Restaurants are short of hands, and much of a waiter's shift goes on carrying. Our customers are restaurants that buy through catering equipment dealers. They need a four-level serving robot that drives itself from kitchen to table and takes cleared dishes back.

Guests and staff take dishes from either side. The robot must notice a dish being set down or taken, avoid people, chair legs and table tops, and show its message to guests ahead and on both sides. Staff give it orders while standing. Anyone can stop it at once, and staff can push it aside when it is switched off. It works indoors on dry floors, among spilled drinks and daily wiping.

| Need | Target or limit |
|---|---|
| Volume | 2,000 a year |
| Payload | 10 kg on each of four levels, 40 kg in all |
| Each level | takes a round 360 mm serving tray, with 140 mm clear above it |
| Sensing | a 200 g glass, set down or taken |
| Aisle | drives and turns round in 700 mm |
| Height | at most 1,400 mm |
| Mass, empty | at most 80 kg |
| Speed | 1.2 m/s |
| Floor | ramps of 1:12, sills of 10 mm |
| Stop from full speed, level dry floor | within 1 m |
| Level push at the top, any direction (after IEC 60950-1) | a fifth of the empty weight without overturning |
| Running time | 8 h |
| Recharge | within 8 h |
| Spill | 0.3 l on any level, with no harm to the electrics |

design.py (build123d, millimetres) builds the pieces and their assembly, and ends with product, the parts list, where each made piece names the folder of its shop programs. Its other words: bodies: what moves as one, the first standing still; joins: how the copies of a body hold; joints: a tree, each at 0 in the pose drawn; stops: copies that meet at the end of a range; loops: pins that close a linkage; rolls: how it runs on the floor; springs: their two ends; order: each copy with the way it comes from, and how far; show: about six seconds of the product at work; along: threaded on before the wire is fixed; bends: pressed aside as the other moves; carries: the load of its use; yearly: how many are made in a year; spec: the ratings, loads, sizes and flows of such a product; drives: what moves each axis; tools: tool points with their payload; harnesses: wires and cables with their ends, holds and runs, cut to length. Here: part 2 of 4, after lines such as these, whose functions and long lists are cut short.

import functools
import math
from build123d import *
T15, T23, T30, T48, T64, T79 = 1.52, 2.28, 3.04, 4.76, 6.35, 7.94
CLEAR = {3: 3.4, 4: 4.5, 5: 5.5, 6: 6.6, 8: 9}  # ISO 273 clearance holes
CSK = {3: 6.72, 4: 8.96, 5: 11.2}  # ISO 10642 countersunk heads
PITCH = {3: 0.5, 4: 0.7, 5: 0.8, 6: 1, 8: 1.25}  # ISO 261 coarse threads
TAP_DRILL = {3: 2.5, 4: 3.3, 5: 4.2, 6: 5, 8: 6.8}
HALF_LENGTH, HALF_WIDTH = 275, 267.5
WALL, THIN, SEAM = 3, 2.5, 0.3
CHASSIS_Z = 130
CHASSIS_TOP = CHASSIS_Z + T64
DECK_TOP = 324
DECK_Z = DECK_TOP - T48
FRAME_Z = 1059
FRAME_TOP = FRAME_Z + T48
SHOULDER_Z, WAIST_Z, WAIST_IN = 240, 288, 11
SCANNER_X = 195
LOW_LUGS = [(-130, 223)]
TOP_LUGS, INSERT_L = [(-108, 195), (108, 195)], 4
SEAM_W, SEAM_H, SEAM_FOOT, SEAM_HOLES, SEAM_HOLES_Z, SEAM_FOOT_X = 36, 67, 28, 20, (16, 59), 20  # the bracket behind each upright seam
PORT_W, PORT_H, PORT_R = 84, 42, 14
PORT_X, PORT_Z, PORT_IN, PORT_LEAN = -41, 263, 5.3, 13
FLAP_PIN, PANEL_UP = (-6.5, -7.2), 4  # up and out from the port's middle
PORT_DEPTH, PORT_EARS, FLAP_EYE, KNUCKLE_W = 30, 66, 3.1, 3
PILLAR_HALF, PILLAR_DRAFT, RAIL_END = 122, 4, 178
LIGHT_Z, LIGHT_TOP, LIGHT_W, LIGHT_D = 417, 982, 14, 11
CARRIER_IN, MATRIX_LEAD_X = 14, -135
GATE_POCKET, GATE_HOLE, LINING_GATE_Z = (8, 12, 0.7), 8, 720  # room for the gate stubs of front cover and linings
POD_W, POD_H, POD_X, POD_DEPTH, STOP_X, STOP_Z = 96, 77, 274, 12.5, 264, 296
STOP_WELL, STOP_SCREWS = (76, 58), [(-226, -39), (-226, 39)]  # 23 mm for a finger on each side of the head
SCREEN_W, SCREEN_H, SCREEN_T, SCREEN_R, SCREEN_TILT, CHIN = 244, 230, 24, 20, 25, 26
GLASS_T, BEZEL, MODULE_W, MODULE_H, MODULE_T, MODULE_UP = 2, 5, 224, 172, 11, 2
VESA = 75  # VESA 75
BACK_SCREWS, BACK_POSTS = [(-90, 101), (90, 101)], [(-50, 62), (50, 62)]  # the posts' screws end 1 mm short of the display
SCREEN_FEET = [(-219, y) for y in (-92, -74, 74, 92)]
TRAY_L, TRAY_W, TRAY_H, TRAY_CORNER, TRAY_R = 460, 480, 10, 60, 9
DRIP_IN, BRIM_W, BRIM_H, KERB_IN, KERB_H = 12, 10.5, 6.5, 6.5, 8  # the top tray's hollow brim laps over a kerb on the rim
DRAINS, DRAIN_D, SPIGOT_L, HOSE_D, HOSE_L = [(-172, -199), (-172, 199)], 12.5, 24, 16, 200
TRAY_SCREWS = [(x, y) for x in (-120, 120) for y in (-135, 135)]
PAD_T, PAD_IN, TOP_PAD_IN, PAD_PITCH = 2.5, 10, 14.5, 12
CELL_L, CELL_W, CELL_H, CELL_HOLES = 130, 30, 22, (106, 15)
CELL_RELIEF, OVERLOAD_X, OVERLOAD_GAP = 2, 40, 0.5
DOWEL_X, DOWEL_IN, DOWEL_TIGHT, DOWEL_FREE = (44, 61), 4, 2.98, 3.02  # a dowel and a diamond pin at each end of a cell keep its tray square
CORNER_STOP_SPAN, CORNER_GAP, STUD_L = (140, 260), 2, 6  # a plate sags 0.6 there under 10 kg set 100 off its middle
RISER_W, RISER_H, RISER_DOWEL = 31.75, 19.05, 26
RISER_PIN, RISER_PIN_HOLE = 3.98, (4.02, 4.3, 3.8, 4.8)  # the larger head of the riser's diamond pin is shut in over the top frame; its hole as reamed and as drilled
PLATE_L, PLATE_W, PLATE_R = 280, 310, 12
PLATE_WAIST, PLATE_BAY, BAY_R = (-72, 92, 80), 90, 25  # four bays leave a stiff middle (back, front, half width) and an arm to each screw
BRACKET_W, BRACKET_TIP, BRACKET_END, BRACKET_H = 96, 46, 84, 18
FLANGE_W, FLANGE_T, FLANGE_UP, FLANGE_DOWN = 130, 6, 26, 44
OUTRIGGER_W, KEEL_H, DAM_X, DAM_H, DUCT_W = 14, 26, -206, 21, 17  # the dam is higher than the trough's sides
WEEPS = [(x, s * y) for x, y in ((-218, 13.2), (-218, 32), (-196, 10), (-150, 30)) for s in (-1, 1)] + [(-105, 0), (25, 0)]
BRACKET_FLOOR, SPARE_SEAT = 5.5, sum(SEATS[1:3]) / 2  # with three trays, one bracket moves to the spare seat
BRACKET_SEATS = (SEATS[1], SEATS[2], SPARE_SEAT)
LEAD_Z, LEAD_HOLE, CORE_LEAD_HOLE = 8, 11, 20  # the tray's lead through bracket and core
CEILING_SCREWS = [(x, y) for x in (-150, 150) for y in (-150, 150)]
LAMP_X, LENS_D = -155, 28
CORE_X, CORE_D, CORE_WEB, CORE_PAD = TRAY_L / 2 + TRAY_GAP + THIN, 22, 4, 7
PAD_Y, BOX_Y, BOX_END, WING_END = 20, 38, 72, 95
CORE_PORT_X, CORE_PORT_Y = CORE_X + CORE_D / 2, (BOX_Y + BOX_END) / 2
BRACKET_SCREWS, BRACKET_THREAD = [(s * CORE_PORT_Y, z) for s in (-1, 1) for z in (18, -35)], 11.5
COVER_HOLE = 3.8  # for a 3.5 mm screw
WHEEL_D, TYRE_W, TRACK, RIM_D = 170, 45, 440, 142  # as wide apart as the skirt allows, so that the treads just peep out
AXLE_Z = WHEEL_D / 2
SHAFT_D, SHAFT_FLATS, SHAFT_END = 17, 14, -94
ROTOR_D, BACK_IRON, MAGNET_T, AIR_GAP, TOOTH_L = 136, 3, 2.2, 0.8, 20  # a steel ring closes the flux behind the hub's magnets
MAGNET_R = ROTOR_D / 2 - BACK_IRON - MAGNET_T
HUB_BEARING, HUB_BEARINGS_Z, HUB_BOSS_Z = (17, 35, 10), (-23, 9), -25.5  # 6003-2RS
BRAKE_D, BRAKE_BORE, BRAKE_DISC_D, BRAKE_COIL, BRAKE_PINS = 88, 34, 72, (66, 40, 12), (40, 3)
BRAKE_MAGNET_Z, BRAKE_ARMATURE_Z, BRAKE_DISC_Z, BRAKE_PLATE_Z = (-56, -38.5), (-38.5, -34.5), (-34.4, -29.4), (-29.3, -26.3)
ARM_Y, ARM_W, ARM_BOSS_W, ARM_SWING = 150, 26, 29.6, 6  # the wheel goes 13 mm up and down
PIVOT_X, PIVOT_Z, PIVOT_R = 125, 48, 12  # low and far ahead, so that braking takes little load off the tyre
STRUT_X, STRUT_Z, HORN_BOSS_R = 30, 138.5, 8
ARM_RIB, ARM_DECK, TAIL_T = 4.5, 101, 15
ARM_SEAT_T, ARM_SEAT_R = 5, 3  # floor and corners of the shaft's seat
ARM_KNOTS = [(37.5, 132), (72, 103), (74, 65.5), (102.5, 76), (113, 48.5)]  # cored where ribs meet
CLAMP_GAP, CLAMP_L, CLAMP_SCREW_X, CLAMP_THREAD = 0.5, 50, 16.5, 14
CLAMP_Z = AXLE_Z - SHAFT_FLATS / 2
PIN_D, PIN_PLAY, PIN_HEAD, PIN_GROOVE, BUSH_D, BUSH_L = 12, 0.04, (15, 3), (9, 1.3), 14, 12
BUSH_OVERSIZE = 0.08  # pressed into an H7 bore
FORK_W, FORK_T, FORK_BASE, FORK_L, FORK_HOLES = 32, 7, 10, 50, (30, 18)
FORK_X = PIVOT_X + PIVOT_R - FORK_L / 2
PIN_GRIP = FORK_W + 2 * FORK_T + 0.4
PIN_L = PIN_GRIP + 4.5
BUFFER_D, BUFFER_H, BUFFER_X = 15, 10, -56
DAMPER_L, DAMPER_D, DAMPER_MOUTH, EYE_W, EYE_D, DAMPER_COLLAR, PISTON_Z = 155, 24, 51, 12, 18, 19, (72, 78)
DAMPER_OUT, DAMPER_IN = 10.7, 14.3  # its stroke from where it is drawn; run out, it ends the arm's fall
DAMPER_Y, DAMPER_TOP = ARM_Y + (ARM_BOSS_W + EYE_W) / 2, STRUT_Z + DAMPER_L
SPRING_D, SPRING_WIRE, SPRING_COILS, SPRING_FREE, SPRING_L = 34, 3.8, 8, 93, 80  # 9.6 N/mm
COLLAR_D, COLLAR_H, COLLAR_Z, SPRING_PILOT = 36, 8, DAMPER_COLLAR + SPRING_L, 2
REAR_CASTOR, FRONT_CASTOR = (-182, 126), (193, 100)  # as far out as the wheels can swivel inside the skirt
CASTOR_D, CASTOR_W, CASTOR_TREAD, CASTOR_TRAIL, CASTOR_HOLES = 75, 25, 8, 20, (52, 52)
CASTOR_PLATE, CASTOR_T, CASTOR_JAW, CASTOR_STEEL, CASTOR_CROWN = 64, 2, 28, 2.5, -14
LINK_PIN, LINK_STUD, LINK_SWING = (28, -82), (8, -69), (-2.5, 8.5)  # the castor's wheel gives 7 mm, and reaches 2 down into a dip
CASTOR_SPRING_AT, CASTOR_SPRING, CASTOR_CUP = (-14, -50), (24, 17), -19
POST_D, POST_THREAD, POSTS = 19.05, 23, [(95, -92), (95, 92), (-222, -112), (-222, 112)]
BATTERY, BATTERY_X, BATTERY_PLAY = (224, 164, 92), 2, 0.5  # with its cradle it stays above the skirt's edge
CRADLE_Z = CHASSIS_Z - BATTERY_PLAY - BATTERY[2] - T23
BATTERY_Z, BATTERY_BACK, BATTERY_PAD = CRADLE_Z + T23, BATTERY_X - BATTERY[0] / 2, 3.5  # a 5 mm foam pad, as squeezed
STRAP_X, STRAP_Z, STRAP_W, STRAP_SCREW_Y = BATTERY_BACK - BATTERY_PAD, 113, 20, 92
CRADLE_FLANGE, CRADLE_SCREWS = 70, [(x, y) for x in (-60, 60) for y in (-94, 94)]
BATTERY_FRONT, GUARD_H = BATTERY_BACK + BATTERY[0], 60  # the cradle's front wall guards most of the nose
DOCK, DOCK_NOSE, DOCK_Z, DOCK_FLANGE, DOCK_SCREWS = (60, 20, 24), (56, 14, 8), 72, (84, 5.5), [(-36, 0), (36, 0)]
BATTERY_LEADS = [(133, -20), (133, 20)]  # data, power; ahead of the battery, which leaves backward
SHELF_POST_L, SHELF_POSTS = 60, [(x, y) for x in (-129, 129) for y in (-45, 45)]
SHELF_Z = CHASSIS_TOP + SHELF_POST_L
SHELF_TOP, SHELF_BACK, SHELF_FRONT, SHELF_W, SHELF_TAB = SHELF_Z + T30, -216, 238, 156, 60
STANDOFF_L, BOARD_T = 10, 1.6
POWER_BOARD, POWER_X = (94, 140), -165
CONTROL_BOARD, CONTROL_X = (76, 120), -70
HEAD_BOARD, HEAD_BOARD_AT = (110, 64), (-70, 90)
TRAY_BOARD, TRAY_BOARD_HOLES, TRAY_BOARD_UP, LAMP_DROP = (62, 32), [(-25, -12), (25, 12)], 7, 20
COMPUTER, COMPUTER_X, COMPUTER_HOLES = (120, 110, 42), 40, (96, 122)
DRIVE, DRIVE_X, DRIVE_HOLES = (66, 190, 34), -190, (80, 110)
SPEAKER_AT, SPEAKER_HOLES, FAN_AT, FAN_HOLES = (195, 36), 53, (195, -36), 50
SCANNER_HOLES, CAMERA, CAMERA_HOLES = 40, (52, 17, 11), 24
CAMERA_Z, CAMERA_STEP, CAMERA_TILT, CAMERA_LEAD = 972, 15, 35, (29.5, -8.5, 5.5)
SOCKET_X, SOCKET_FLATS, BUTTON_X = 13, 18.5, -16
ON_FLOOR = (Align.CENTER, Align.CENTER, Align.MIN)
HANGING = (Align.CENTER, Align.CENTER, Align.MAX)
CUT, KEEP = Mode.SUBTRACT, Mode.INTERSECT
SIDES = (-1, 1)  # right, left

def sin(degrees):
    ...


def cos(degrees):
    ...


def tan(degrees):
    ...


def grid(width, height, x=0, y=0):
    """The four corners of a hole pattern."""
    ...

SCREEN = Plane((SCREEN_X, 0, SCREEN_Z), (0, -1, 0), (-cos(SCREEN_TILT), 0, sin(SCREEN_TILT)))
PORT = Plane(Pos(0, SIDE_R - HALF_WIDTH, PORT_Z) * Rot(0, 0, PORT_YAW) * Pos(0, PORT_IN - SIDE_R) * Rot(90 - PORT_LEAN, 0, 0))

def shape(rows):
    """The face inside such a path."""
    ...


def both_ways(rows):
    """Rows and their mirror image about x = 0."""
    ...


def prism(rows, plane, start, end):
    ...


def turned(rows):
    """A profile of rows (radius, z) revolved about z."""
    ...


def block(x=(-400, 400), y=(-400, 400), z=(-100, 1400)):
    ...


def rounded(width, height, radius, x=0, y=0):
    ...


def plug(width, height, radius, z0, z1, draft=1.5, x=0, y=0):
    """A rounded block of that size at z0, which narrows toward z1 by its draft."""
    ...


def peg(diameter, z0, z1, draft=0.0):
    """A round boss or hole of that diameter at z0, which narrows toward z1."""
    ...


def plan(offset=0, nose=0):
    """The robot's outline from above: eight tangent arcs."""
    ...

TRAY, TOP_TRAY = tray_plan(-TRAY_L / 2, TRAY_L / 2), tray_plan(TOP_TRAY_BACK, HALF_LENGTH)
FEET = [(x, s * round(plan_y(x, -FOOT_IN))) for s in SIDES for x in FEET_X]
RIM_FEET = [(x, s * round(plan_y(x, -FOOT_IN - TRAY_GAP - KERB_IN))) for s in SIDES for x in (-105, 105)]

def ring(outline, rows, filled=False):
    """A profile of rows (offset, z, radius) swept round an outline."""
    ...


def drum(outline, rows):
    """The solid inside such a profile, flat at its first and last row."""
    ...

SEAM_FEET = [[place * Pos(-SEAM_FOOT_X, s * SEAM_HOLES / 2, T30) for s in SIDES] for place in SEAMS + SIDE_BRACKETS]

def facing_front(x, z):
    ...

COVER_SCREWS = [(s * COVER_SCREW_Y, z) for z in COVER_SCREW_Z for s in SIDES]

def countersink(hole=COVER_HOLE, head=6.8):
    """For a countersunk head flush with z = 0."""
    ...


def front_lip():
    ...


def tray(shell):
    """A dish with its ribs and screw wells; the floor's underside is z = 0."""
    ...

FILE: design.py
def make_top_tray():
    with BuildPart() as above_rim:
        add(block(z=(TRAY_H, 50)))
        add(front_lip(), mode=CUT)
    with BuildPart() as dish:
        add(drum(TOP_TRAY, [(0, 0), (-0.5, 30)]))
        add(drum(TOP_TRAY, [(-20, WALL), (-BRIM_W - 0.3, WALL, 3), (-BRIM_W, TRAY_H - 1, 2), (-WALL - 0.2, TRAY_H - 0.6), (0.2 - WALL, 33)]), mode=CUT)
        add(ring(TOP_TRAY, [(-THIN, 0), (-THIN - 0.2, BRIM_H, 1), (THIN - BRIM_W, BRIM_H, 1), (THIN - BRIM_W - 0.2, 0)]), mode=CUT)
        add(above_rim.part, mode=CUT)
    return tray(dish.part)


def pad(outline, margin):
    with BuildPart() as grooves:
        with GridLocations(PAD_PITCH, 0, 38, 1):
            add(prism(both_ways([(1, PAD_T - 0.6), (2.2, PAD_T + 0.6)]), Plane.XZ, -250, 250))
        add(drum(outline, [(-margin - 11, 0), (-margin - 10, 5)]), mode=KEEP)
    with BuildPart() as mat:
        add(drum(outline, [(-margin, 0), (-margin - 0.5, PAD_T)]))
        add(grooves.part, mode=CUT)
    return mat.part


def make_pad():
    return pad(TRAY, PAD_IN)


def make_top_pad():
    return pad(TOP_TRAY, TOP_PAD_IN)


# ---------------------------------------------------------------- Frame

CASTORS = [(x, s * y) for x, y in (REAR_CASTOR, FRONT_CASTOR) for s in SIDES]
CASTOR_SCREWS = [p for at in CASTORS for p in grid(*CASTOR_HOLES, *at)]
CORNER_STOPS = grid(*CORNER_STOP_SPAN)
FORK_SCREWS = [p for s in SIDES for p in grid(*FORK_HOLES, FORK_X, s * ARM_Y)]
BUFFERS = [(BUFFER_X, s * ARM_Y) for s in SIDES]
HAND_HOLE, HAND_HOLES = (60, 110, 20), [(-25, -128), (-25, 128)]
DOCK_WALL = facing_front(BATTERY_FRONT + T23, DOCK_Z).location
STRAP = Rot(0, 0, 180) * facing_front(-STRAP_X, STRAP_Z).location
STRAP_SCREWS = [(s * STRAP_SCREW_Y, 0) for s in SIDES]
DRIVE_SCREWS, COMPUTER_SCREWS = grid(*DRIVE_HOLES, DRIVE_X), grid(*COMPUTER_HOLES, COMPUTER_X)
SPEAKER_SCREWS, FAN_SCREWS = grid(SPEAKER_HOLES, SPEAKER_HOLES, *SPEAKER_AT), grid(FAN_HOLES, FAN_HOLES, *FAN_AT)
SCANNER_SCREWS = grid(SCANNER_HOLES, SCANNER_HOLES, SCANNER_X)
SKIRT_SCREWS, WAIST_SCREWS = ([(x, s * y) for s in SIDES for x, y in places] for places in (LOW_LUGS, TOP_LUGS))
CELL_FIXED, CELL_LIVE = grid(*CELL_HOLES)[:2], grid(*CELL_HOLES)[2:]
DOWELS_FIXED, DOWELS_LIVE = ([(s * x, 0) for x in DOWEL_X] for s in SIDES)
HANGER_Y, HANGER_HOLES = DAMPER_Y - EYE_W / 2, [(-10, -24), (10, -24)]
HANGER_SCREWS = [(STRUT_X + x, s * (HANGER_Y + y)) for s in SIDES for x, y in HANGER_HOLES]
PORT_TOP = (DECK_Z - PORT_Z + PORT_DEPTH * sin(PORT_LEAN)) / cos(PORT_LEAN)
PORT_FOOT = Pos(0, PORT_TOP, -PORT_DEPTH) * Rot(PORT_LEAN - 90, 0, 0)
PORT_FOOT_HOLES = [(-18, 16), (18, 16)]
PORT_SCREWS = [tuple((PORT.location * PORT_FOOT * Pos(*p)).position)[:2] for p in PORT_FOOT_HOLES]
CABLE_SLOT_X, CELL_LEAD_X, LAMP_LEAD_X, RING_LEAD_Y = CORE_X + 15, -92, LAMP_X - 45, 86
CABLE_SLOT, LEAD_SLOT = (56, 12), (32, 16)
LIGHT_X, LIGHT_Y = CORE_X + LIGHT_W / 2, PILLAR_HALF + 0.6 - LIGHT_D
CAMERA_X = CORE_X + CORE_WEB
CAMERA_RISE = CAMERA_STEP / tan(CAMERA_TILT)
CAMERA_FOOT = [(y, CAMERA_Z - 14) for y in (-11, 11)]
CAMERAS = [Pos(SHELF_FRONT, 0, SHELF_Z) * Rot(0, SHELF_TAB, 0) * Pos(16, 0, T30) * Rot(0, 0, 90),  # looks up
           Pos(CAMERA_X + CAMERA_STEP / 2, 0, CAMERA_Z + CAMERA_RISE / 2) * Rot(0, 90 + CAMERA_TILT, 0) * Pos(0, 0, T15) * Rot(0, 0, 90),  # looks down
           facing_front(CAMERA_X + CAMERA_STEP + T15, CAMERA_Z + CAMERA_RISE + 10).location]  # looks ahead
CAMERA_SCREWS = [[place * Pos(s * CAMERA_HOLES / 2, 0) for s in SIDES] for place in CAMERAS]


def board_holes(size, x=0, y=0):
    return grid(size[0] - 9, size[1] - 9, x, y)


SHELF_STANDOFFS = board_holes(POWER_BOARD, POWER_X) + board_holes(CONTROL_BOARD, CONTROL_X)
HEAD_STANDOFFS = board_holes(HEAD_BOARD, *HEAD_BOARD_AT)
LAMP_SCREWS = [(LAMP_X + x, -y) for x, y in TRAY_BOARD_HOLES]


def holes(*sets):
    """Circles for sets (diameter, places); a hole at a thread's own diameter is tapped."""
    return [Face(Wire.make_circle(d / 2, Plane((x, y, 0)))) for d, places in sets for x, y in places]


def folded(points, t, r=None):
    """Rows round a bent strip: one face runs through the points, the metal lies to their left."""
    points, r = [Vector(p) for p in points], r or t
    ways = [(b - a).normalized() for a, b in zip(points, points[1:])]
    near, far = [], []
    for p, a, b in zip(points, [ways[0], *ways], [*ways, ways[-1]]):
        q, turn = p + Vector(-a.Y - b.Y, a.X + b.X) * (t / (1 + a.dot(b))), a.cross(b).Z
        radii = ([], []) if abs(turn) < 1e-9 else ([r + t], [r]) if turn > 0 else ([r], [r + t])
        near.append((p.X, p.Y, *radii[0]))
        far.append((q.X, q.Y, *radii[1]))
    return near + far[::-1]


def make_chassis():
    back, front, tyre, tread = -BRAKE_D / 2 - 3, STRUT_X + COLLAR_D, (TRACK - TYRE_W) / 2 - 4.5, AXLE_Z + 7
    bay = shape([(-tread, HALF_WIDTH), (-tread, tyre, 8), (back, tyre, 5), (back, 104, 8), (front, 104, 8), (front, tyre, 5), (tread, tyre, 8), (tread, HALF_WIDTH)])
    with BuildPart() as chassis:
        with BuildSketch():
            add(plan(-12))
            with Locations((-30, 0)):
                RectangleRounded(150, 124, 20, mode=CUT)
            add([bay, bay.mirror(Plane.XZ)], mode=CUT)  # strut, brake and wheel
            with Locations(SPEAKER_AT, FAN_AT):  # grilles
                with GridLocations(0, 13.5, 1, 4):
                    SlotOverall(36, 7, mode=CUT)
            with Locations(BATTERY_LEADS):
                SlotOverall(*LEAD_SLOT, rotation=90, mode=CUT)
            add(holes((6, CASTOR_SCREWS), (CLEAR[8], POSTS), (CLEAR[6], FORK_SCREWS), (5, SHELF_POSTS + CRADLE_SCREWS), (HOSE_D + 1, DRAINS), (3, SPEAKER_SCREWS),
                      (4, BUFFERS + DRIVE_SCREWS + FAN_SCREWS + SKIRT_SCREWS + [tuple(p.position)[:2] for pair in SEAM_FEET for p in pair])), mode=CUT)
        extrude(amount=T64)
    return chassis.part


def make_deck():
    with BuildPart() as deck:
        with BuildSketch():
            add(plan(-WAIST_IN - WALL))
            with GridLocations(2 * CABLE_SLOT_X, 0, 2, 1):  # cables into the pillars
                SlotOverall(*CABLE_SLOT, rotation=90, mode=CUT)
            with Locations((CELL_LEAD_X, 0)):
                SlotOverall(*LEAD_SLOT, mode=CUT)
            with Locations((-260, RING_LEAD_Y)):
                SlotOverall(40, 12, mode=CUT)
            with Locations(HAND_HOLES):  # the tray roofs them
                RectangleRounded(*HAND_HOLE, mode=CUT)
            add(holes((CLEAR[8], POSTS + grid(2 * CORE_PORT_X, 2 * CORE_PORT_Y)), (CLEAR[6], CELL_FIXED), (CLEAR[5], HANGER_SCREWS), (5, CORNER_STOPS + [(OVERLOAD_X, 0)]),
                      (4, FEET + PORT_SCREWS + STOP_SCREWS), (CLEAR[3], WAIST_SCREWS), (HOSE_D + 1, DRAINS), (DOWEL_FREE, DOWELS_FIXED)), mode=CUT)
        extrude(amount=T48)
    return deck.part


def make_top_frame():
    with BuildPart() as frame:
        with BuildSketch():
            add(plan(-CARRIER_IN - 5))
            with Locations((-CABLE_SLOT_X - 1, 0)):  # cables out of the rear pillar
                RectangleRounded(44, 56, 6, mode=CUT)
            with GridLocations(2 * LIGHT_X, 2 * LIGHT_Y + 10, 2, 2):  # the pillar lights' leads, and the neck's sides
                SlotOverall(96, 20, mode=CUT)
            with Locations((CELL_LEAD_X, 0), (LAMP_LEAD_X, 0)):
                SlotOverall(*LEAD_SLOT, mode=CUT)
            with Locations((0, -125)):
                RectangleRounded(100, 150, 25, mode=CUT)
            add(holes((CLEAR[8], grid(2 * CORE_PORT_X, 2 * CORE_PORT_Y)), (CLEAR[6], CELL_FIXED + [(OVERLOAD_X, 0)]), (CLEAR[4], SCREEN_FEET),
                      (5, CORNER_STOPS), (4, FEET + RIM_FEET + CEILING_SCREWS), (4.2, HEAD_STANDOFFS), (3, LAMP_SCREWS), (DOWEL_FREE, DOWELS_FIXED[:1]), (DOWEL_TIGHT, DOWELS_FIXED[1:])), mode=CUT)
        extrude(amount=T48)
    return frame.part


def make_post():
    with BuildPart() as post:
        Cylinder(POST_D / 2, DECK_Z - CHASSIS_TOP, align=ON_FLOOR)
        with Locations(Rot(180, 0, 0), Pos(0, 0, DECK_Z - CHASSIS_TOP)):
            add(tapped(8, POST_THREAD), mode=CUT)
    return post.part


def tapped(d, depth):
    """A blind tapped hole from z = 0 down, drilled three pitches deeper."""
    core, end = TAP_DRILL[d] / 2, -depth - 3 * PITCH[d]
    return turned([(0, 0), (d / 2, 0), (d / 2, -depth), (core, -depth), (core, end), (0, end - core / tan(59))])


def core_section():
    """Across the pillar, outward from its inner face: two boxes with screw ports, a web, and wings for the covers."""
    outside = both_ways([(WING_END, 0, 0.5), (WING_END, WALL, 0.5), (BOX_END, WALL, 1), (BOX_END, CORE_D, 2), (BOX_Y, CORE_D, 2), (BOX_Y, CORE_PAD, 1),
                         (PAD_Y + 2, CORE_PAD, 1), (PAD_Y, CORE_WEB, 1)])
    mid, half = CORE_D / 2, (BOX_END - BOX_Y) / 2 - WALL
    cell = [(half, WALL, 1), (half, CORE_D - WALL, 1), (4.5, CORE_D - WALL, 0.6), (6.8, mid + 2.5, 3), (6.8, mid - 2.5, 3), (4.5, WALL, 0.6)]
    return outside, [[(s * CORE_PORT_Y + k * y, x, r) for y, x, r in cell] for s in SIDES for k in SIDES]


@functools.cache
def core():
    """As it stands in the front pillar."""
    outside, cells = core_section()
    across = Plane((CORE_X, 0, 0), (0, -1, 0), (0, 0, 1))
    with BuildPart() as bar:
        add(prism(outside, across, DECK_TOP, FRAME_Z))
        add([prism(cell, across, DECK_TOP, FRAME_Z) for cell in cells], mode=CUT)
        with Locations([(CORE_PORT_X, s * CORE_PORT_Y) for s in SIDES]):
            add(peg(TAP_DRILL[8], DECK_TOP, FRAME_Z), mode=CUT)
            add([peg(8, DECK_TOP, DECK_TOP + POST_THREAD), peg(8, FRAME_Z - POST_THREAD, FRAME_Z)], mode=CUT)
    return bar.part


CORE_HOLES = [(COVER_HOLE, COVER_SCREWS), (GATE_HOLE, [(0, LINING_GATE_Z)])]
FRONT_CORE_HOLES = [*CORE_HOLES, (3, CAMERA_FOOT)]
REAR_CORE_HOLES = [*CORE_HOLES, (CORE_LEAD_HOLE, [(0, seat + LEAD_Z) for seat in BRACKET_SEATS])]
SEAT_THREADS = [(y, seat + z) for seat in BRACKET_SEATS for y, z in BRACKET_SCREWS]


def drilled_core(sets, threads=()):
    with BuildPart() as bar:
        add(core())
        with BuildSketch(Plane.YZ.offset(CORE_X)):
            add(holes(*sets))
        extrude(amount=CORE_WEB, mode=CUT)
        for y, z in threads:
            add(Pos(CORE_X, y, z) * Rot(0, -90, 0) * tapped(5, BRACKET_THREAD), mode=CUT)
    return bar.part


def make_front_core():
    return drilled_core(FRONT_CORE_HOLES)


def make_rear_core():
    return drilled_core(REAR_CORE_HOLES, SEAT_THREADS)


def make_battery_cradle():
    """A channel under the chassis, out of which the battery slides backward."""
    half, flange, front = BATTERY[1] / 2 + BATTERY_PLAY + T23, CHASSIS_Z - T23, BATTERY_FRONT + T23
    start, edge, relief = BATTERY_BACK + 8, STRAP_SCREW_Y + 10, 3 * T23
    with BuildPart() as cradle:
        add(prism(folded(both_ways([(-edge, flange), (-half, flange), (-half, CRADLE_Z)]), T23), Plane.YZ, start, BATTERY_FRONT - 0.5))
        add([block((s * CRADLE_FLANGE, s * 200), z=(STRAP_Z + STRAP_W / 2, 200)) for s in SIDES], mode=CUT)
        add([block((CRADLE_FLANGE, 200), z=(CRADLE_Z + GUARD_H, 200)), block((front - relief, 200), z=(0, CRADLE_Z + relief))], mode=CUT)
        add(prism(folded([(front - relief, CRADLE_Z), (front, CRADLE_Z), (front, CRADLE_Z + relief)], T23), Plane.XZ, relief - half, half - relief))
        add(block((BATTERY_FRONT, front), (-half, half), (CRADLE_Z + relief, CRADLE_Z + GUARD_H)))  # the front wall
        with BuildSketch(Plane(DOCK_WALL)):
            RectangleRounded(DOCK_NOSE[0] + 1, DOCK_NOSE[1] + 1, 2.5)
            add(holes((4, DOCK_SCREWS)))
        extrude(amount=-T23, mode=CUT)
        ear = prism(folded([(STRAP_X, edge), (STRAP_X, half - T23), (start, half - T23)], T23), Plane.XY, STRAP_Z - STRAP_W / 2, STRAP_Z + STRAP_W / 2)
        add([ear, ear.mirror(Plane.XZ)])
        with BuildSketch(Plane.XZ):
            with Locations([(x, BATTERY_Z + BATTERY[2] / 2) for x in (-52, 24)]):
                RectangleRounded(60, 52, 12)
        extrude(amount=edge, both=True, mode=CUT)
        with Locations(CRADLE_SCREWS):
            add(peg(CLEAR[5], flange, CHASSIS_Z), mode=CUT)
        with Locations([STRAP * Pos(*p) for p in STRAP_SCREWS]):
            add(peg(4, 0, -T23), mode=CUT)
    return cradle.part


def make_battery_pad():
    with BuildPart() as foam:
        Box(110, STRAP_W, BATTERY_PAD, align=HANGING)
    return foam.part


def make_battery_strap():
    """Shuts the cradle's open end."""
    with BuildPart() as strap:
        with BuildSketch():
            RectangleRounded(2 * STRAP_SCREW_Y + 16, STRAP_W, 3)
            add(holes((CLEAR[4], STRAP_SCREWS)), mode=CUT)
        extrude(amount=T48)
    return strap.part

def make_seam_bracket():
    """Stands behind a seam of the base, with its face on x = 0; the covers on both sides are screwed to it."""
    with BuildPart() as bracket:
        add(prism(folded([(-SEAM_FOOT, 0), (0, 0), (0, SEAM_H)], T30), Plane.XZ, -SEAM_W / 2, SEAM_W / 2))
        with Locations([facing_front(0, z) * Pos(s * SEAM_HOLES / 2, 0) for s in SIDES for z in SEAM_HOLES_Z]):
            add(peg(4, 0, -T30), mode=CUT)
        with Locations([(-SEAM_FOOT_X, s * SEAM_HOLES / 2) for s in SIDES]):
            Hole(CLEAR[4] / 2)
    return bracket.part


def make_electronics_plate():
    tip = (SHELF_FRONT + 27 * cos(SHELF_TAB), SHELF_Z - 27 * sin(SHELF_TAB))
    with BuildPart() as shelf:
        add(prism(folded([(SHELF_BACK, SHELF_Z), (SHELF_FRONT, SHELF_Z), tip], T30, 4), Plane.XZ, -SHELF_W, SHELF_W))
        outline = both_ways([(SHELF_W / 2, SHELF_BACK, 6), (SHELF_W / 2, 115, 10), (32, 170, 10), (32, 300)])
        add(prism(outline, Plane.XY.rotated((0, 0, -90)), 100, 300), mode=KEEP)
        with BuildSketch(Plane.XY.offset(SHELF_Z)):
            add(holes((CLEAR[5], SHELF_POSTS), (4.2, SHELF_STANDOFFS), (3, COMPUTER_SCREWS), (CLEAR[3], SCANNER_SCREWS)))
        extrude(amount=T30, mode=CUT)
        with Locations(CAMERA_SCREWS[0]):
            add(peg(CLEAR[3], 1, -5), mode=CUT)
    return shelf.part


def make_camera_bracket():
    out, top = CAMERA_X + CAMERA_STEP, CAMERA_Z + CAMERA_RISE
    with BuildPart() as bracket:
        add(prism(folded([(out, top + 19), (out, top), (CAMERA_X, CAMERA_Z), (CAMERA_X, CAMERA_Z - 21)], T15), Plane.XZ, 1.5 - PAD_Y, PAD_Y - 1.5))
        with Locations(CAMERA_SCREWS[1] + CAMERA_SCREWS[2] + [facing_front(CAMERA_X + T15, z) * Pos(y, 0) for y, z in CAMERA_FOOT]):
            add(peg(CLEAR[3], 1, -2), mode=CUT)
    return bracket.part


def make_port_bracket():
    """Carries socket, power button and flap; in the port's frame."""
    (up, out), half, back = FLAP_PIN, PORT_EARS / 2, -PORT_DEPTH - T23
    toe = (PORT_FOOT * Pos(0, 24)).position
    with BuildPart() as ears:
        add(prism(folded(both_ways([(-half, 0), (-half, back)]), T23), Plane.XZ, -30, 30))
        add(prism([(up - 3.8, back), (up + 3.8, back), (up + 3.8, out + 3.8, 3.7), (up - 3.8, out + 3.8, 3.7)], Plane.YZ, -50, 50), mode=KEEP)
        add(Plane.YZ * Pos(up, out) * peg(2.98, -40, 40), mode=CUT)
    with BuildPart() as bracket:
        add(prism(folded([(toe.Y, toe.Z), (PORT_TOP, -PORT_DEPTH), (3 - PORT_H / 2, -PORT_DEPTH)], T23), Plane.YZ, 5 - half, half - 5))
        add(ears.part)
        with BuildSketch(Plane.XY.offset(back)):
            with Locations((SOCKET_X, PANEL_UP)):  # two flats take the twist of the plug
                Circle(10.1)
                Rectangle(30, SOCKET_FLATS + 0.2, mode=KEEP)
            add(holes((16.2, [(BUTTON_X, PANEL_UP)])))
        extrude(amount=T23, mode=CUT)
        with Locations([PORT_FOOT * Pos(*p) for p in PORT_FOOT_HOLES]):
            add(peg(CLEAR[4], 1, -3), mode=CUT)
    return bracket.part


def make_stop_bracket():
    """Takes a blow on the stop button into the deck; its two legs stand beside the pillar's cables."""
    back, half = THIN - STOP_X, STOP_SCREWS[1][1] + 8
    outline = both_ways([(half - 16, STOP_Z + 15, 2), (half - 16, DECK_TOP), (half, DECK_TOP), (half, STOP_Z - 20, 8)])
    with BuildPart() as bracket:
        add(prism(folded([(STOP_SCREWS[0][0] + 8, DECK_Z), (back, DECK_Z), (back, STOP_Z - 25)], T30), Plane.XZ, -half, half))
        add(prism(outline, Plane.YZ, -300, 0), mode=KEEP)
        add(facing_front(back, STOP_Z) * peg(22.3, 0, T30), mode=CUT)
        with Locations(STOP_SCREWS):
            add(peg(CLEAR[4], DECK_Z - T30, DECK_Z), mode=CUT)
    return bracket.part


def make_screen_bracket():
    face = SCREEN.offset(-MODULE_T)
    top = face.from_local_coords((0, BACK_POSTS[0][1] + 10))
    heel = top.X - (top.Z - FRAME_TOP) * tan(SCREEN_TILT)
    with BuildPart() as bracket:
        add(prism(folded([(top.X, top.Z), (heel, FRAME_TOP), (SCREEN_FEET[0][0] + 8, FRAME_TOP)], T48, 7.5), Plane.XZ, -100, 100))
        add(prism(both_ways([(66, -90), (66, -41.5), (28, -41.5, 3), (28, 50, 4)]), face, -50, 5), mode=CUT)  # room for the screen's plug and the core's screws
        with BuildSketch(face):
            add(holes((CLEAR[4], grid(VESA, VESA, y=MODULE_UP)), (3, BACK_POSTS)))
        extrude(amount=-T48, mode=CUT)
        add(block(y=(-66, 66), z=(0, FRAME_TOP + 12)), mode=CUT)
        with Locations(SCREEN_FEET):
            add(peg(4, FRAME_Z, FRAME_TOP + T48), mode=CUT)
    return bracket.part


def make_cell_riser():
    ream, deep, pilot, end = RISER_PIN_HOLE
    with BuildPart() as riser:
        with BuildSketch():
            Rectangle(CELL_L, RISER_W)
            add(holes((CLEAR[6], CELL_FIXED), (5, [(OVERLOAD_X, 0)]), (DOWEL_FREE, DOWELS_FIXED)), mode=CUT)
        extrude(amount=RISER_H)
        add(Pos(*DOWELS_FIXED[1]) * turned([(0, 0), (ream / 2, 0), (ream / 2, deep), (pilot / 2, deep), (pilot / 2, end), (0, end + pilot / 2 / tan(59))]), mode=CUT)
    return riser.part


def plate_outline():
    (back, front, waist), x, y = PLATE_WAIST, PLATE_L / 2, PLATE_W / 2
    left = [(front, waist, BAY_R), *both_ways([(x, waist, PLATE_R), (x, y, PLATE_R), (PLATE_BAY / 2, y, PLATE_R), (PLATE_BAY / 2, waist, BAY_R)]), (back, waist, BAY_R)]
    return left + [(a, -b, r) for a, b, r in reversed(left)]


def make_tray_plate():
    with BuildPart() as plate:
        with BuildSketch():
            add(shape(plate_outline()))
            add(holes((CLEAR[6], CELL_LIVE), (4, TRAY_SCREWS), (DOWEL_FREE, DOWELS_LIVE)), mode=CUT)
        extrude(amount=T64)
    return plate.part


def make_blanking_plate():
    """Closes the lining at a seat that has no bracket. With four trays, both plates lie on the spare seat."""
    with BuildPart() as plate:
        with BuildSketch():
            with Locations((0, (FLANGE_UP - FLANGE_DOWN) / 2)):
                RectangleRounded(FLANGE_W + 1, FLANGE_UP + FLANGE_DOWN + 1, 2)
        extrude(amount=T48)
        with Locations([(y, z, T48) for y, z in BRACKET_SCREWS]):
            add(countersink(CLEAR[5], CSK[5]), mode=CUT)
    return plate.part


def trough(d, height, draft):
    """The tray bracket's outline at z = 0, d smaller, which narrows toward that height by its draft."""
    wires = []
    for z in (0, height):
        less = d + abs(z) * tan(draft)
        root = -CORE_X + (FLANGE_T + 1 + less - d if d else 0)
        corner = [2] if d else []
        rows = both_ways([(BRACKET_W / 2 - less, root, *corner), (BRACKET_TIP / 2 - less, BRACKET_END - less, 8 - d)])
        wires.append((Plane.XY.rotated((0, 0, -90)).offset(z) * shape(rows)).outer_wire())
    return Solid.make_loft(wires, True)


def fin(top, bottom):
    """A rib between two rounded sections (z, length, width)."""
    return Solid.make_loft([(Pos(0, 0, z) * rounded(long, wide, 1)).outer_wire() for z, long, wide in (top, bottom)], True)


def lead_bore():
    return facing_front(DAM_X + 3, LEAD_Z) * peg(LEAD_HOLE, 0, -CORE_X - DAM_X - 4, -1.5)


@functools.cache
def tray_bracket_casting():
    """A trough for load cell and tray board, with two outriggers for the corner stops. The cell stands on z = 0, where the die parts."""
    span = CORNER_STOP_SPAN[1]
    with BuildPart() as hollow:
        add(trough(3.8, BRACKET_H, -2))
        fillet(hollow.edges().group_by(Axis.Z)[0], 1.2)
        with GridLocations(0, 40, 1, 2):  # ribs
            add(plug(150, 4, 1.9, 0, BRACKET_H, 2, x=70 - CORE_X), mode=CUT)
        add(prism(both_ways([(DUCT_W / 2 + 0.6, 0), (DUCT_W / 2, LEAD_Z + DUCT_W / 2 + 0.5, 7)]), Plane.YZ, -CORE_X, DAM_X), mode=CUT)  # a closed duct takes the lead under the tray's drip edge
        with Locations(LAMP_SCREWS):
            add(peg(7, 0, TRAY_BOARD_UP, 3), mode=CUT)
    with BuildPart() as bracket:
        add([trough(0, z, 1.5) for z in (BRACKET_H, -BRACKET_FLOOR)])
        add(hollow.part, mode=CUT)
        add(plug(4, BRACKET_W - 8, 1.5, 0, DAM_H, 2, x=DAM_X))  # keeps what runs off the tray from the board
        add([plug(2 * FLANGE_T + 1.6, FLANGE_W, 1.5, 0, z, 1, x=-CORE_X) for z in (FLANGE_UP, -FLANGE_DOWN)])
        with Locations((-CORE_X, -20), (-CORE_X, 20)):  # gussets
            add(fin((-BRACKET_FLOOR, 60, 4.4), (4 - FLANGE_DOWN, 14, 2.8)))
        with GridLocations(CORNER_STOP_SPAN[0], 0, 2, 1):
            add(plug(OUTRIGGER_W - 2, span, 1, 0, -3.5, 2))
            add(fin((-3, 5, span), (-KEEL_H, 3.4, 50)))
        with Locations(CORNER_STOPS):
            add(peg(OUTRIGGER_W, 0, -STUD_L - 1, 3))
        add([block((-400, -CORE_X)), lead_bore()], mode=CUT)
        with Locations((LAMP_X, 0)):
            add(peg(LENS_D - 8, 0, -BRACKET_FLOOR, -4), mode=CUT)
        with Locations(WEEPS):
            add(peg(6, 0, -BRACKET_FLOOR, -4), mode=CUT)
    return bracket.part


def make_tray_bracket():
    with BuildPart() as bracket:
        add(tray_bracket_casting())
        with Locations([facing_front(FLANGE_T - CORE_X, z) * Pos(y, 0) for y, z in BRACKET_SCREWS]):
            add(countersink(CLEAR[5], CSK[5]), mode=CUT)
        with BuildSketch():
            add(holes((CLEAR[6], CELL_FIXED), (5, CORNER_STOPS + [(OVERLOAD_X, 0)]), (3, LAMP_SCREWS), (DOWEL_FREE, DOWELS_FIXED)))
        extrude(amount=BRACKET_H, both=True, mode=CUT)
    return bracket.part


# ---------------------------------------------------------------- Suspension


def about_parting(rows, z0, z1, draft):
    """A drafted extrusion from z0 to z1, and its mirror image."""
    half = Solid.extrude_taper(Pos(0, 0, z0) * shape(rows), (0, 0, z1 - z0), draft)
    return [half, half.mirror(Plane.XY)]


def inset(triangle, by, radius):
    """Rows of a triangle whose sides are moved in."""
    a, b, c = (Vector(p) for p in triangle)
    sides = [(b - c).length, (c - a).length, (a - b).length]
    centre = (a * sides[0] + b * sides[1] + c * sides[2]) / sum(sides)
    less = 1 - by * sum(sides) / (b - a).cross(c - a).length
    return [(*tuple(centre + (p - centre) * less)[:2], radius) for p in (a, b, c)]


def swung(point, pivot, angle):
    """Where a point (x, z) comes to when its arm or link turns about the pivot; a positive angle lifts the wheel."""
    x, z = point[0] - pivot[0], point[1] - pivot[1]
    return pivot[0] + x * cos(angle) + z * sin(angle), pivot[1] - x * sin(angle) + z * cos(angle)


ARM_THREADS = [(s * CLAMP_SCREW_X, CLAMP_Z + CLAMP_GAP) for s in SIDES]


def thread_cores():
    return [Pos(*at) * Rot(-90, 0, 0) * peg(TAP_DRILL[6], -8.5, CLAMP_THREAD + 2.5, 1.5) for at in ARM_THREADS]


@functools.cache
def swing_arm_casting():
    """Drawn as seen from the right: x forward, y up, parted at z = 0. The same arm serves both sides."""
    foot, half = CLAMP_Z + CLAMP_GAP, CLAMP_L / 2
    tail, root = (swung((x, CHASSIS_Z - BUFFER_H), (PIVOT_X, PIVOT_Z), -ARM_SWING) for x in (BUFFER_X - 11, -half))  # lies flat on the buffer
    heel, toe, knee, horn = Vector(half + 10, foot), Vector(PIVOT_X - 2, PIVOT_Z - 10), Vector(PIVOT_X + 8, PIVOT_Z + 6), Vector(STRUT_X + 1, STRUT_Z + 7)
    floor, eave, ridge = CLAMP_Z + SHAFT_FLATS + ARM_SEAT_T, Vector(-half, ARM_DECK), Vector(21.5, STRUT_Z - 3.5)
    outline = [(-half, foot, 2), (heel.X, heel.Y, 8), (toe.X, toe.Y, 3), (knee.X, knee.Y, 3), (horn.X, horn.Y, 4), (*root, 20), (*tail, 1.5), (tail[0], tail[1] - TAIL_T, 1.5), (-half, foot + 5, 2)]

    def node(along, upper):
        """On the middle line of the lower or the upper flange, from the wheel toward the pivot."""
        a, b = (horn, knee) if upper else (heel, toe)
        return tuple(a + (b - a) * along + (b - a).normalized().cross(Vector(0, 0, ARM_RIB / 2 if upper else -ARM_RIB / 2)))[:2]

    def roof(x):
        """On the underside of the flange over the shaft's seat."""
        return x, eave.Y + (ridge.Y - eave.Y) * (x - eave.X) / (ridge.X - eave.X)

    nodes = [node(*at) for at in ((0.09, True), (-0.05, False), (0.4, True), (0.42, False), (0.68, True), (0.84, False), (0.9, True))]
    pockets = [inset(nodes[k:k + 3], ARM_RIB / 2, 2) for k in range(5)]  # slanted ribs take the twist of the wheel
    pockets += [[(eave.X, eave.Y, 1.2), (-11, ARM_DECK, 2), (-7, floor, 2), (-ARM_RIB / 2, floor, 2), (*roof(-ARM_RIB / 2), 1.5)],  # an upright rib backs the seat
                [(ARM_RIB / 2, floor, 2), (7, floor, 2), (11, ARM_DECK, 2), (31, ARM_DECK, 2), (33, STRUT_Z - 8.5, 1.5), (26, STRUT_Z - 8.5, 2), (ridge.X, ridge.Y, 1.2), (*roof(ARM_RIB / 2), 2)],
                [(-half, foot + 9, 1.5), (1 - half, root[1] - 3, 1.5), (tail[0] + 5, tail[1] - 3, 1.5), (tail[0] + 5, tail[1] - TAIL_T + 3.5, 1.5)]]
    with BuildPart() as arm:
        add(about_parting(outline, 0, ARM_W / 2, 1.5))
        for x, y, r in ((PIVOT_X, PIVOT_Z, PIVOT_R), (STRUT_X, STRUT_Z, HORN_BOSS_R)):
            with Locations((x, y)):
                add([peg(2 * r, 0, s * ARM_BOSS_W / 2, 1.5) for s in SIDES])
        for rows in pockets:
            pocket = Solid.extrude_taper(Pos(0, 0, -ARM_W / 2) * shape(rows), (0, 0, ARM_W / 2 - 1.5), 2)
            add([pocket, pocket.mirror(Plane.XY)], mode=CUT)
        for x, z in ARM_THREADS:  # cored beside the threads
            add([plug(10, 16, 3, s * ARM_W / 2, s * 5.5, 3, x, z + 11) for s in SIDES], mode=CUT)
        add([plug(6, 16, 2, s * ARM_W / 2, s * 1.5, 2, half + 2, foot + 11) for s in SIDES], mode=CUT)
        with Locations(ARM_KNOTS):
            add([peg(4, s * ARM_BOSS_W / 2, s * 1.5, 2) for s in SIDES], mode=CUT)
        add(thread_cores(), mode=CUT)
        add([Pos(STRUT_X, STRUT_Z) * peg(TAP_DRILL[6] - 0.4, s * ARM_BOSS_W / 2, 0, 1.5) for s in SIDES], mode=CUT)
        add([Pos(PIVOT_X, PIVOT_Z) * peg(BUSH_D - 0.8, s * ARM_BOSS_W / 2, 0, 2.5) for s in SIDES], mode=CUT)
        add(about_parting(both_ways([(SHAFT_D / 2 - 1.1, 70), (SHAFT_D / 2 - 1.1, CLAMP_Z + SHAFT_FLATS - 1.1, 1.5)]), 0, ARM_W / 2, -2.5), mode=CUT)
    return arm.part


def make_swing_arm():
    with BuildPart() as arm:
        add(swing_arm_casting())
        add(prism(both_ways([(SHAFT_D / 2 + 0.05, 0), (SHAFT_D / 2 + 0.05, CLAMP_Z + SHAFT_FLATS, ARM_SEAT_R)]), Plane.XY, -ARM_W, ARM_W), mode=CUT)  # seat for the shaft's flat
        with Locations([Pos(*at) * Rot(90, 0, 0) for at in ARM_THREADS]):
            add(tapped(6, CLAMP_THREAD), mode=CUT)
        with Locations((PIVOT_X, PIVOT_Z)):
            Hole(BUSH_D / 2)
            add([peg(BUSH_D + 1, s * ARM_BOSS_W / 2, s * (ARM_BOSS_W / 2 - 1), 45) for s in SIDES], mode=CUT)
        with Locations((STRUT_X, STRUT_Z)):
            Hole(TAP_DRILL[6] / 2)
            add([peg(6, s * ARM_BOSS_W / 2, s * (ARM_BOSS_W / 2 - 13)) for s in SIDES], mode=CUT)
    return arm.part


def make_strut_spring():
    with BuildPart() as spring:
        add(tube(SPRING_D, SPRING_D - 2 * SPRING_WIRE, 0, SPRING_L))
    return spring.part


def make_shaft_clamp():
    with BuildPart() as clamp:
        with BuildSketch():
            RectangleRounded(CLAMP_L + 3, ARM_W, 3)
            add(holes((CLEAR[6], [(s * CLAMP_SCREW_X, 0) for s in SIDES])), mode=CUT)
        extrude(amount=T79)
    return clamp.part


def fork_section():
    tip = PIVOT_Z - PIVOT_R - CHASSIS_Z
    return both_ways([(FORK_W / 2, -FORK_BASE, 4), (FORK_W / 2, tip, 2), (FORK_W / 2 + FORK_T, tip, 2), (FORK_W / 2 + FORK_T, 0, 1)])


def make_pivot_fork():
    """A length of U section that hangs under the chassis at z = 0."""
    with BuildPart() as fork:
        add(prism(fork_section(), Plane.YZ, -FORK_L / 2, FORK_L / 2))
        with GridLocations(*FORK_HOLES, 2, 2):
            Hole(3)
        add(Plane.XZ * Pos(PIVOT_X - FORK_X, PIVOT_Z - CHASSIS_Z) * peg(PIN_D, -30, 30), mode=CUT)
    return fork.part


def make_pivot_pin():
    """The head's underside is z = 0; the groove takes a DIN 6799 clip."""
    r, (head, high), (groove, wide) = (PIN_D - PIN_PLAY) / 2, PIN_HEAD, PIN_GROOVE
    with BuildPart() as pin:
        add(turned([(0, -high), (head / 2, -high), (head / 2, 0), (r, 0), (r, PIN_GRIP), (groove / 2, PIN_GRIP), (groove / 2, PIN_GRIP + wide), (r, PIN_GRIP + wide),
                    (r, PIN_L - 1), (r - 1, PIN_L), (0, PIN_L)]))
    return pin.part


def make_damper_hanger():
    """Hangs under the deck at z = 0; the damper's eye bears on y = 0."""
    drop = DAMPER_TOP - DECK_Z
    with BuildPart() as hanger:
        add(prism(folded([(0, drop - 10), (0, 0), (-33, 0)], T48, 5), Plane.YZ, -18, 18))
        with Locations(HANGER_HOLES):
            Hole(2.5)
        add(Plane.XZ * Pos(0, drop) * peg(6, -1, 6), mode=CUT)
    return hanger.part


def tube(outer, inner, z0, z1):
    return turned([(inner / 2, z0), (outer / 2, z0), (outer / 2, z1), (inner / 2, z1)])


# ---------------------------------------------------------------- Boards

# The nets of each kind of plug, from pin 1 on
PINS = {"link": "+5V GND +25V RELAY HOLD KEY STOP GND PRECHARGE SENSE INHIBIT", "stop": "+12V FEED STOP GND +25V_FREE ARMED", "bus": "CANH CANL GND STOP", "logic": "+25V GND FREE",
        "release": "ARMED ASKED", "battery": "NTC GND SMBC SMBD", "usb": "VBUS DM DP GND", "trunk": "+25V GND UP DOWN",
        "tray": "+5V GND SCK DATA LAMP", "cell": "EXC GND INN INP", "strip": "+5V PIXEL GND", "matrix": "+5V TEXT CLOCK GND"}


def board(size, places):
    with BuildPart() as laminate:
        with BuildSketch():
            RectangleRounded(*size, 3)
            add(holes((3.2, places)), mode=CUT)
        extrude(amount=BOARD_T)
    return laminate.part


def make_power_board():
    return board(POWER_BOARD, board_holes(POWER_BOARD))


def make_control_board():
    return board(CONTROL_BOARD, board_holes(CONTROL_BOARD))


def make_head_board():
    return board(HEAD_BOARD, board_holes(HEAD_BOARD))


def make_tray_board():
    return board(TRAY_BOARD, TRAY_BOARD_HOLES)


# ---------------------------------------------------------------- Bought running gear
# The hub motor's axis is z, pointing outboard; y is up.


def make_hub_shaft():
    shoulder = ARM_Y + ARM_W / 2 - TRACK / 2
    with BuildPart() as shaft:
        add(turned([(4.5, SHAFT_END), (SHAFT_D / 2, SHAFT_END), (SHAFT_D / 2, -13), (11, -13), (11, -2), (36, -2), (36, -10), (40, -10), (40, 10), (36, 10), (36, 2), (11, 2),
                    (11, 9), (SHAFT_D / 2, 9), (SHAFT_D / 2, 18), (SHAFT_D / 2 - 0.5, 18.5), (0, 18.5), (0, -5), (4.5, -5)]))
        for s in SIDES:  # flats
            add(block(y=(s * SHAFT_FLATS / 2, s * 20), z=(shoulder - ARM_W - 1, shoulder)), mode=CUT)
        add(peg(SHAFT_D - 3, SHAFT_END - 10, SHAFT_END))  # the leads' elbow
        add(Pos(0, 0, SHAFT_END - 5) * Rot(-90, 0, 0) * peg(9, 0, 12))
    return shaft.part


def make_hub_stator():
    with BuildPart() as stator:
        add(tube(88, 80, -10, 10))
        with PolarLocations(MAGNET_R - AIR_GAP - TOOTH_L / 2, 27):
            Box(TOOTH_L, 5, 20)  # teeth
            Box(14, 9, 27)  # windings
    return stator.part


def make_hub_encoder():
    with BuildPart() as encoder:
        add(tube(62, 22, -3.6, -2))
        with Locations((24, 0, -3.6)):  # reader
            Box(6, 8, 6, align=HANGING)
    return encoder.part


def make_hub_encoder_ring():
    with BuildPart() as magnet:
        add(tube(52, 43, -16, -10.5))
    return magnet.part


def make_hub_magnets():
    with BuildPart() as magnets:
        add(tube(ROTOR_D, 2 * MAGNET_R, -11, 11))
        with PolarLocations(MAGNET_R, 30):  # gaps between the magnets
            Box(2 * MAGNET_T, 1.5, 22, mode=CUT)
    return magnets.part


def make_hub_shell():
    with BuildPart() as shell:
        add(turned([(0, 22), (RIM_D / 2, 21, 2), (RIM_D / 2, -18), (ROTOR_D / 2, -18), (ROTOR_D / 2, 17), (21.5, 17), (21.5, 9), (17.5, 9), (17.5, 19), (14.5, 19), (14.5, 19.6), (0, 19.6)]))
    return shell.part


def make_hub_cover():
    with BuildPart() as cover:
        add(turned([(9, HUB_BOSS_Z), (22, HUB_BOSS_Z), (26, -21), (RIM_D / 2, -21), (RIM_D / 2, -18), (ROTOR_D / 2, -18), (ROTOR_D / 2, -15.5), (64, -15.5), (64, -18), (21.5, -18), (21.5, -13), (17.5, -13),
                    (17.5, -23), (14.5, -23), (14.5, -23.6), (9, -23.6)]))
    return cover.part


def make_hub_brake_magnet():
    """Fast on the shaft, with three pins that guide the armature and carry the counter plate."""
    outer, inner, deep = BRAKE_COIL
    with BuildPart() as magnet:
        add(tube(BRAKE_D, SHAFT_D, *BRAKE_MAGNET_Z))
        add(tube(outer, inner, BRAKE_MAGNET_Z[1] - deep, BRAKE_MAGNET_Z[1]), mode=CUT)
        with PolarLocations(*BRAKE_PINS):
            add(peg(5, BRAKE_MAGNET_Z[1], BRAKE_PLATE_Z[0]))
        add(tube(BRAKE_D, BRAKE_BORE, *BRAKE_PLATE_Z))
    return magnet.part


def make_hub_brake_coil():
    outer, inner, deep = BRAKE_COIL
    with BuildPart() as coil:
        add(tube(outer, inner, BRAKE_MAGNET_Z[1] - deep, BRAKE_MAGNET_Z[1] - 0.5))
    return coil.part


def make_hub_brake_armature():
    with BuildPart() as armature:
        add(tube(BRAKE_D, BRAKE_BORE, *BRAKE_ARMATURE_Z))
        with PolarLocations(*BRAKE_PINS):
            add(peg(5.1, *BRAKE_ARMATURE_Z), mode=CUT)
    return armature.part


def make_hub_brake_disc():
    """With its splined sleeve, which is fast on the hub's cover."""
    with BuildPart() as disc:
        add(tube(BRAKE_DISC_D, SHAFT_D + 1, *BRAKE_DISC_Z))
        add(tube(BRAKE_BORE - 4, SHAFT_D + 1, BRAKE_DISC_Z[1], HUB_BOSS_Z))
    return disc.part


def make_hub_bearing_inner():
    bore, outer, width = HUB_BEARING
    with BuildPart() as race:
        add(tube((bore + outer) / 2 - 0.1, bore, 0, width))
    return race.part


def make_hub_bearing_outer():
    bore, outer, width = HUB_BEARING
    with BuildPart() as race:
        add(tube(outer, (bore + outer) / 2, 0, width))
    return race.part


def make_tyre():
    with BuildPart() as tyre:
        add(turned([(RIM_D / 2, -TYRE_W / 2), (WHEEL_D / 2, -TYRE_W / 2, 10), (WHEEL_D / 2, TYRE_W / 2, 10), (RIM_D / 2, TYRE_W / 2)]))
        add([tube(WHEEL_D + 2, WHEEL_D - 4, z - 1, z + 1) for z in (-6, 6)], mode=CUT)
    return tyre.part


def make_castor_plate():
    with BuildPart() as plate:
        add(plug(CASTOR_PLATE, CASTOR_PLATE, 5, -CASTOR_T, 0, 0))
        with GridLocations(*CASTOR_HOLES, 2, 2):
            Hole(3.15)
        add(turned([(0, -CASTOR_T), (18, -CASTOR_T), (23, -6.9), (5, -6.9), (5, -14.1), (7.4, -14.1), (4.8, -16.6), (0, -16.6)]))  # ball race and king pin
    return plate.part


CASTOR_AXLE = Pos(-CASTOR_TRAIL, 0, CASTOR_D / 2 - CHASSIS_Z) * Rot(90, 0, 0)


def cross_pin(point, diameter, half):
    """A pin along y through a point (x, z)."""
    return Plane.XZ * Pos(*point) * peg(diameter, -half, half)


def make_castor_fork():
    jaw, (x, z), middle = CASTOR_JAW / 2 + CASTOR_STEEL + 0.3, LINK_PIN, swung(LINK_STUD, LINK_PIN, sum(LINK_SWING) / 2)
    with BuildPart() as fork:
        add(prism(folded(both_ways([(-jaw, z - 15), (-jaw, CASTOR_CROWN)]), CASTOR_STEEL, 3.75), Plane.YZ, -60, 60))
        add(prism([(25, -5), (-28, -5), (-28, -21), (0, z + 3, 9), (x + 11, z - 13, 9), (25, -21)], Plane.XZ, -30, 30), mode=KEEP)
        add(peg(50, CASTOR_CROWN + CASTOR_STEEL, -7, 24))
        Hole(5.1)
        add(cross_pin(LINK_PIN, 8, jaw + CASTOR_STEEL + 1))
        add(cross_pin(middle, 6.05 + 2 * math.dist(middle, swung(LINK_STUD, LINK_PIN, LINK_SWING[0])), 30), mode=CUT)  # the link's studs stop in these holes
        add(Pos(CASTOR_SPRING_AT[0], 0) * peg(CASTOR_SPRING[0] + 2, CASTOR_CROWN, CASTOR_CUP))  # the spring's seat and pilot
        add(Pos(CASTOR_SPRING_AT[0], 0) * peg(CASTOR_SPRING[1] - 1, CASTOR_CUP, CASTOR_CUP - 3, 20))
        add(peg(16, CASTOR_CROWN, CASTOR_CROWN - 3), mode=CUT)  # room for the king pin's head
    return fork.part


def make_castor_link():
    """Carries the wheel, and swings in the fork against the spring."""
    jaw, (x, z), (seat, top), axle = CASTOR_JAW / 2, LINK_PIN, CASTOR_SPRING_AT, CASTOR_AXLE.position.Z
    with BuildPart() as link:
        add(prism(folded(both_ways([(-jaw, axle - 15), (-jaw, top - CASTOR_STEEL)]), CASTOR_STEEL, 1.5), Plane.YZ, -60, 60))
        add(prism([(0, top + 1), (-29, top + 1), (-29, axle - 11, 9), (x + 8, z - 8, 7), (x + 8, z + 6, 7)], Plane.XZ, -30, 30), mode=KEEP)
        add(cross_pin(LINK_PIN, 8.1, 30), mode=CUT)
        add(Pos(seat, 0) * peg(CASTOR_SPRING[1] - 1, top, top + 3, 20))
        add([Plane.XZ * Pos(*LINK_STUD) * peg(6, s * (jaw + 1), s * (jaw + 5.5)) for s in SIDES])
        with Locations(CASTOR_AXLE):  # riveted axle
            Cylinder(4, CASTOR_JAW + 5)
            add([peg(13, s * (jaw + 2.5), s * (jaw + 4), 40) for s in SIDES])
    return link.part


def make_castor_spring():
    with BuildPart() as spring:
        add(tube(*CASTOR_SPRING, 0, CASTOR_CUP - CASTOR_SPRING_AT[1]))
    return spring.part


def make_castor_wheel():
    hub, rim = CASTOR_JAW / 2 - 0.2, CASTOR_D / 2 - CASTOR_TREAD
    half = [(4.1, hub), (11, hub), (11, 5), (rim - 5, 5), (rim - 5, CASTOR_W / 2), (rim, CASTOR_W / 2), (rim, 4), (rim + 2, 4)]
    with BuildPart() as wheel:
        add(turned(half + [(r, -z) for r, z in reversed(half)]))
    return wheel.part


def make_castor_tread():
    r, half = CASTOR_D / 2, CASTOR_W / 2
    with BuildPart() as tread:
        add(turned([(r - CASTOR_TREAD, -half), (r, -half, 4), (r, half, 4), (r - CASTOR_TREAD, half)]))
        add(make_castor_wheel(), mode=CUT)
    return tread.part


def hexagon(across_flats, z0, z1):
    return prism([(across_flats / 2 / cos(30) * cos(a), across_flats / 2 / cos(30) * sin(a)) for a in range(0, 360, 60)], Plane.XY, min(z0, z1), max(z0, z1))


def damper_eye(z):
    return Pos(0, 0, z) * Rot(90, 0, 0) * tube(EYE_D, 8.05, 0.1 - EYE_W / 2, EYE_W / 2 - 0.1)


def make_damper_body():
    """The lower eye's middle is the origin of both parts."""
    with BuildPart() as body:
        add(peg(DAMPER_D, DAMPER_MOUTH, DAMPER_L - 12))
        add(peg(10, DAMPER_L - 12, DAMPER_L - 6))
        add(damper_eye(DAMPER_L))
        add(peg(18, PISTON_Z[0] - DAMPER_OUT, PISTON_Z[1] + DAMPER_IN), mode=CUT)
        add(peg(8.1, DAMPER_MOUTH, PISTON_Z[0]), mode=CUT)
    return body.part


def make_damper_rod():
    """With the spring's lower seat."""
    (low, high), seat, pilot = PISTON_Z, DAMPER_COLLAR, DAMPER_COLLAR + SPRING_PILOT
    with BuildPart() as rod:
        add(turned([(0, 6), (5, 6), (5, seat - 3), (COLLAR_D / 2, seat - 2), (COLLAR_D / 2, seat), (13, seat), (13, pilot), (4, pilot), (4, low), (8.95, low), (8.95, high), (0, high)]))
        add(damper_eye(0))
    return rod.part


def make_bump_rubber():
    with BuildPart() as rubber:
        add(tube(20, 7.6, DAMPER_COLLAR + SPRING_PILOT, DAMPER_MOUTH))
    return rubber.part

def make_spring_collar():
    with BuildPart() as collar:
        add(tube(COLLAR_D, DAMPER_D, 0, COLLAR_H))
        with PolarLocations(COLLAR_D / 2, 4):  # for a hook spanner
            add(block((-2, 2), (-2, 2), (2, COLLAR_H)), mode=CUT)
    return collar.part


def make_shoulder_screw():
    """ISO 7379, 8 x 12; the shoulder's end is z = 0."""
    with BuildPart() as bolt:
        add(turned([(0, -11), (2.5, -11), (3, -10.5), (3, 0), (3.99, 0), (3.99, EYE_W), (6.5, EYE_W), (6.5, EYE_W + 5.5, 0.6), (0, EYE_W + 5.5)]))
        add(hexagon(4, EYE_W + 2.2, EYE_W + 6), mode=CUT)
    return bolt.part


def make_bush():
    r = (BUSH_D + BUSH_OVERSIZE) / 2
    with BuildPart() as bush:
        add(turned([(6.02, 1), (10, 1), (10, 0), (r, 0), (r, 1.5 - BUSH_L), (r - 0.4, 1 - BUSH_L), (6.02, 1 - BUSH_L)]))
    return bush.part


def make_buffer():
    with BuildPart() as buffer:
        add(peg(BUFFER_D, 0, BUFFER_H, 8))
        add(peg(4, -6, 0))
    return buffer.part


# ---------------------------------------------------------------- Bought electrics

DOCK_BLADE, DOCK_BLADES_Y = (0.8, 8, 7), (-23, -19, -15, -11, 12, 22)  # four for data, two for power
DRIVE_PORT_Y, DRIVE_PORTS_Z = 82, (11, 25)
DRIVE_SOCKETS, DRIVE_SOCKET_Z = {"supply": (15, 1), "bus": (15, -1), "logic": (-6, -1)}, 20  # x and side


def make_battery():
    with BuildPart() as battery:
        Box(*BATTERY, align=ON_FLOOR)
        fillet(battery.edges(), 5)
        with Locations(facing_front(BATTERY[0] / 2, DOCK_Z - BATTERY_Z)):  # its socket, with a lead-in
            add(plug(DOCK_FLANGE[0], DOCK[1], 4, 0, -2.5, 0), mode=CUT)
            add(plug(DOCK_NOSE[0] + 3, DOCK_NOSE[1] + 3, 3.5, 0, T23 - DOCK_NOSE[2] - 0.5, 12), mode=CUT)
            with Locations([(y, 0, T23 - DOCK_NOSE[2]) for y in DOCK_BLADES_Y]):
                Box(*DOCK_BLADE, align=HANGING, mode=CUT)
    return battery.part


def make_battery_dock():
    """Its flange lies on the cradle's front wall at z = 0; the battery plugs itself onto the nose as it slides home."""
    with BuildPart() as dock:
        add(plug(*DOCK[:2], 2, 0, DOCK[2], 0))
        add(plug(DOCK_FLANGE[0], DOCK[1], 4, 0, DOCK_FLANGE[1], 0))
        add(plug(*DOCK_NOSE[:2], 2, 0, -DOCK_NOSE[2], 0))
        with Locations(DOCK_SCREWS):
            Hole(CLEAR[4] / 2)
    return dock.part


def make_dock_contact():
    with BuildPart() as blade:
        Box(*DOCK_BLADE, align=HANGING)
    return blade.part
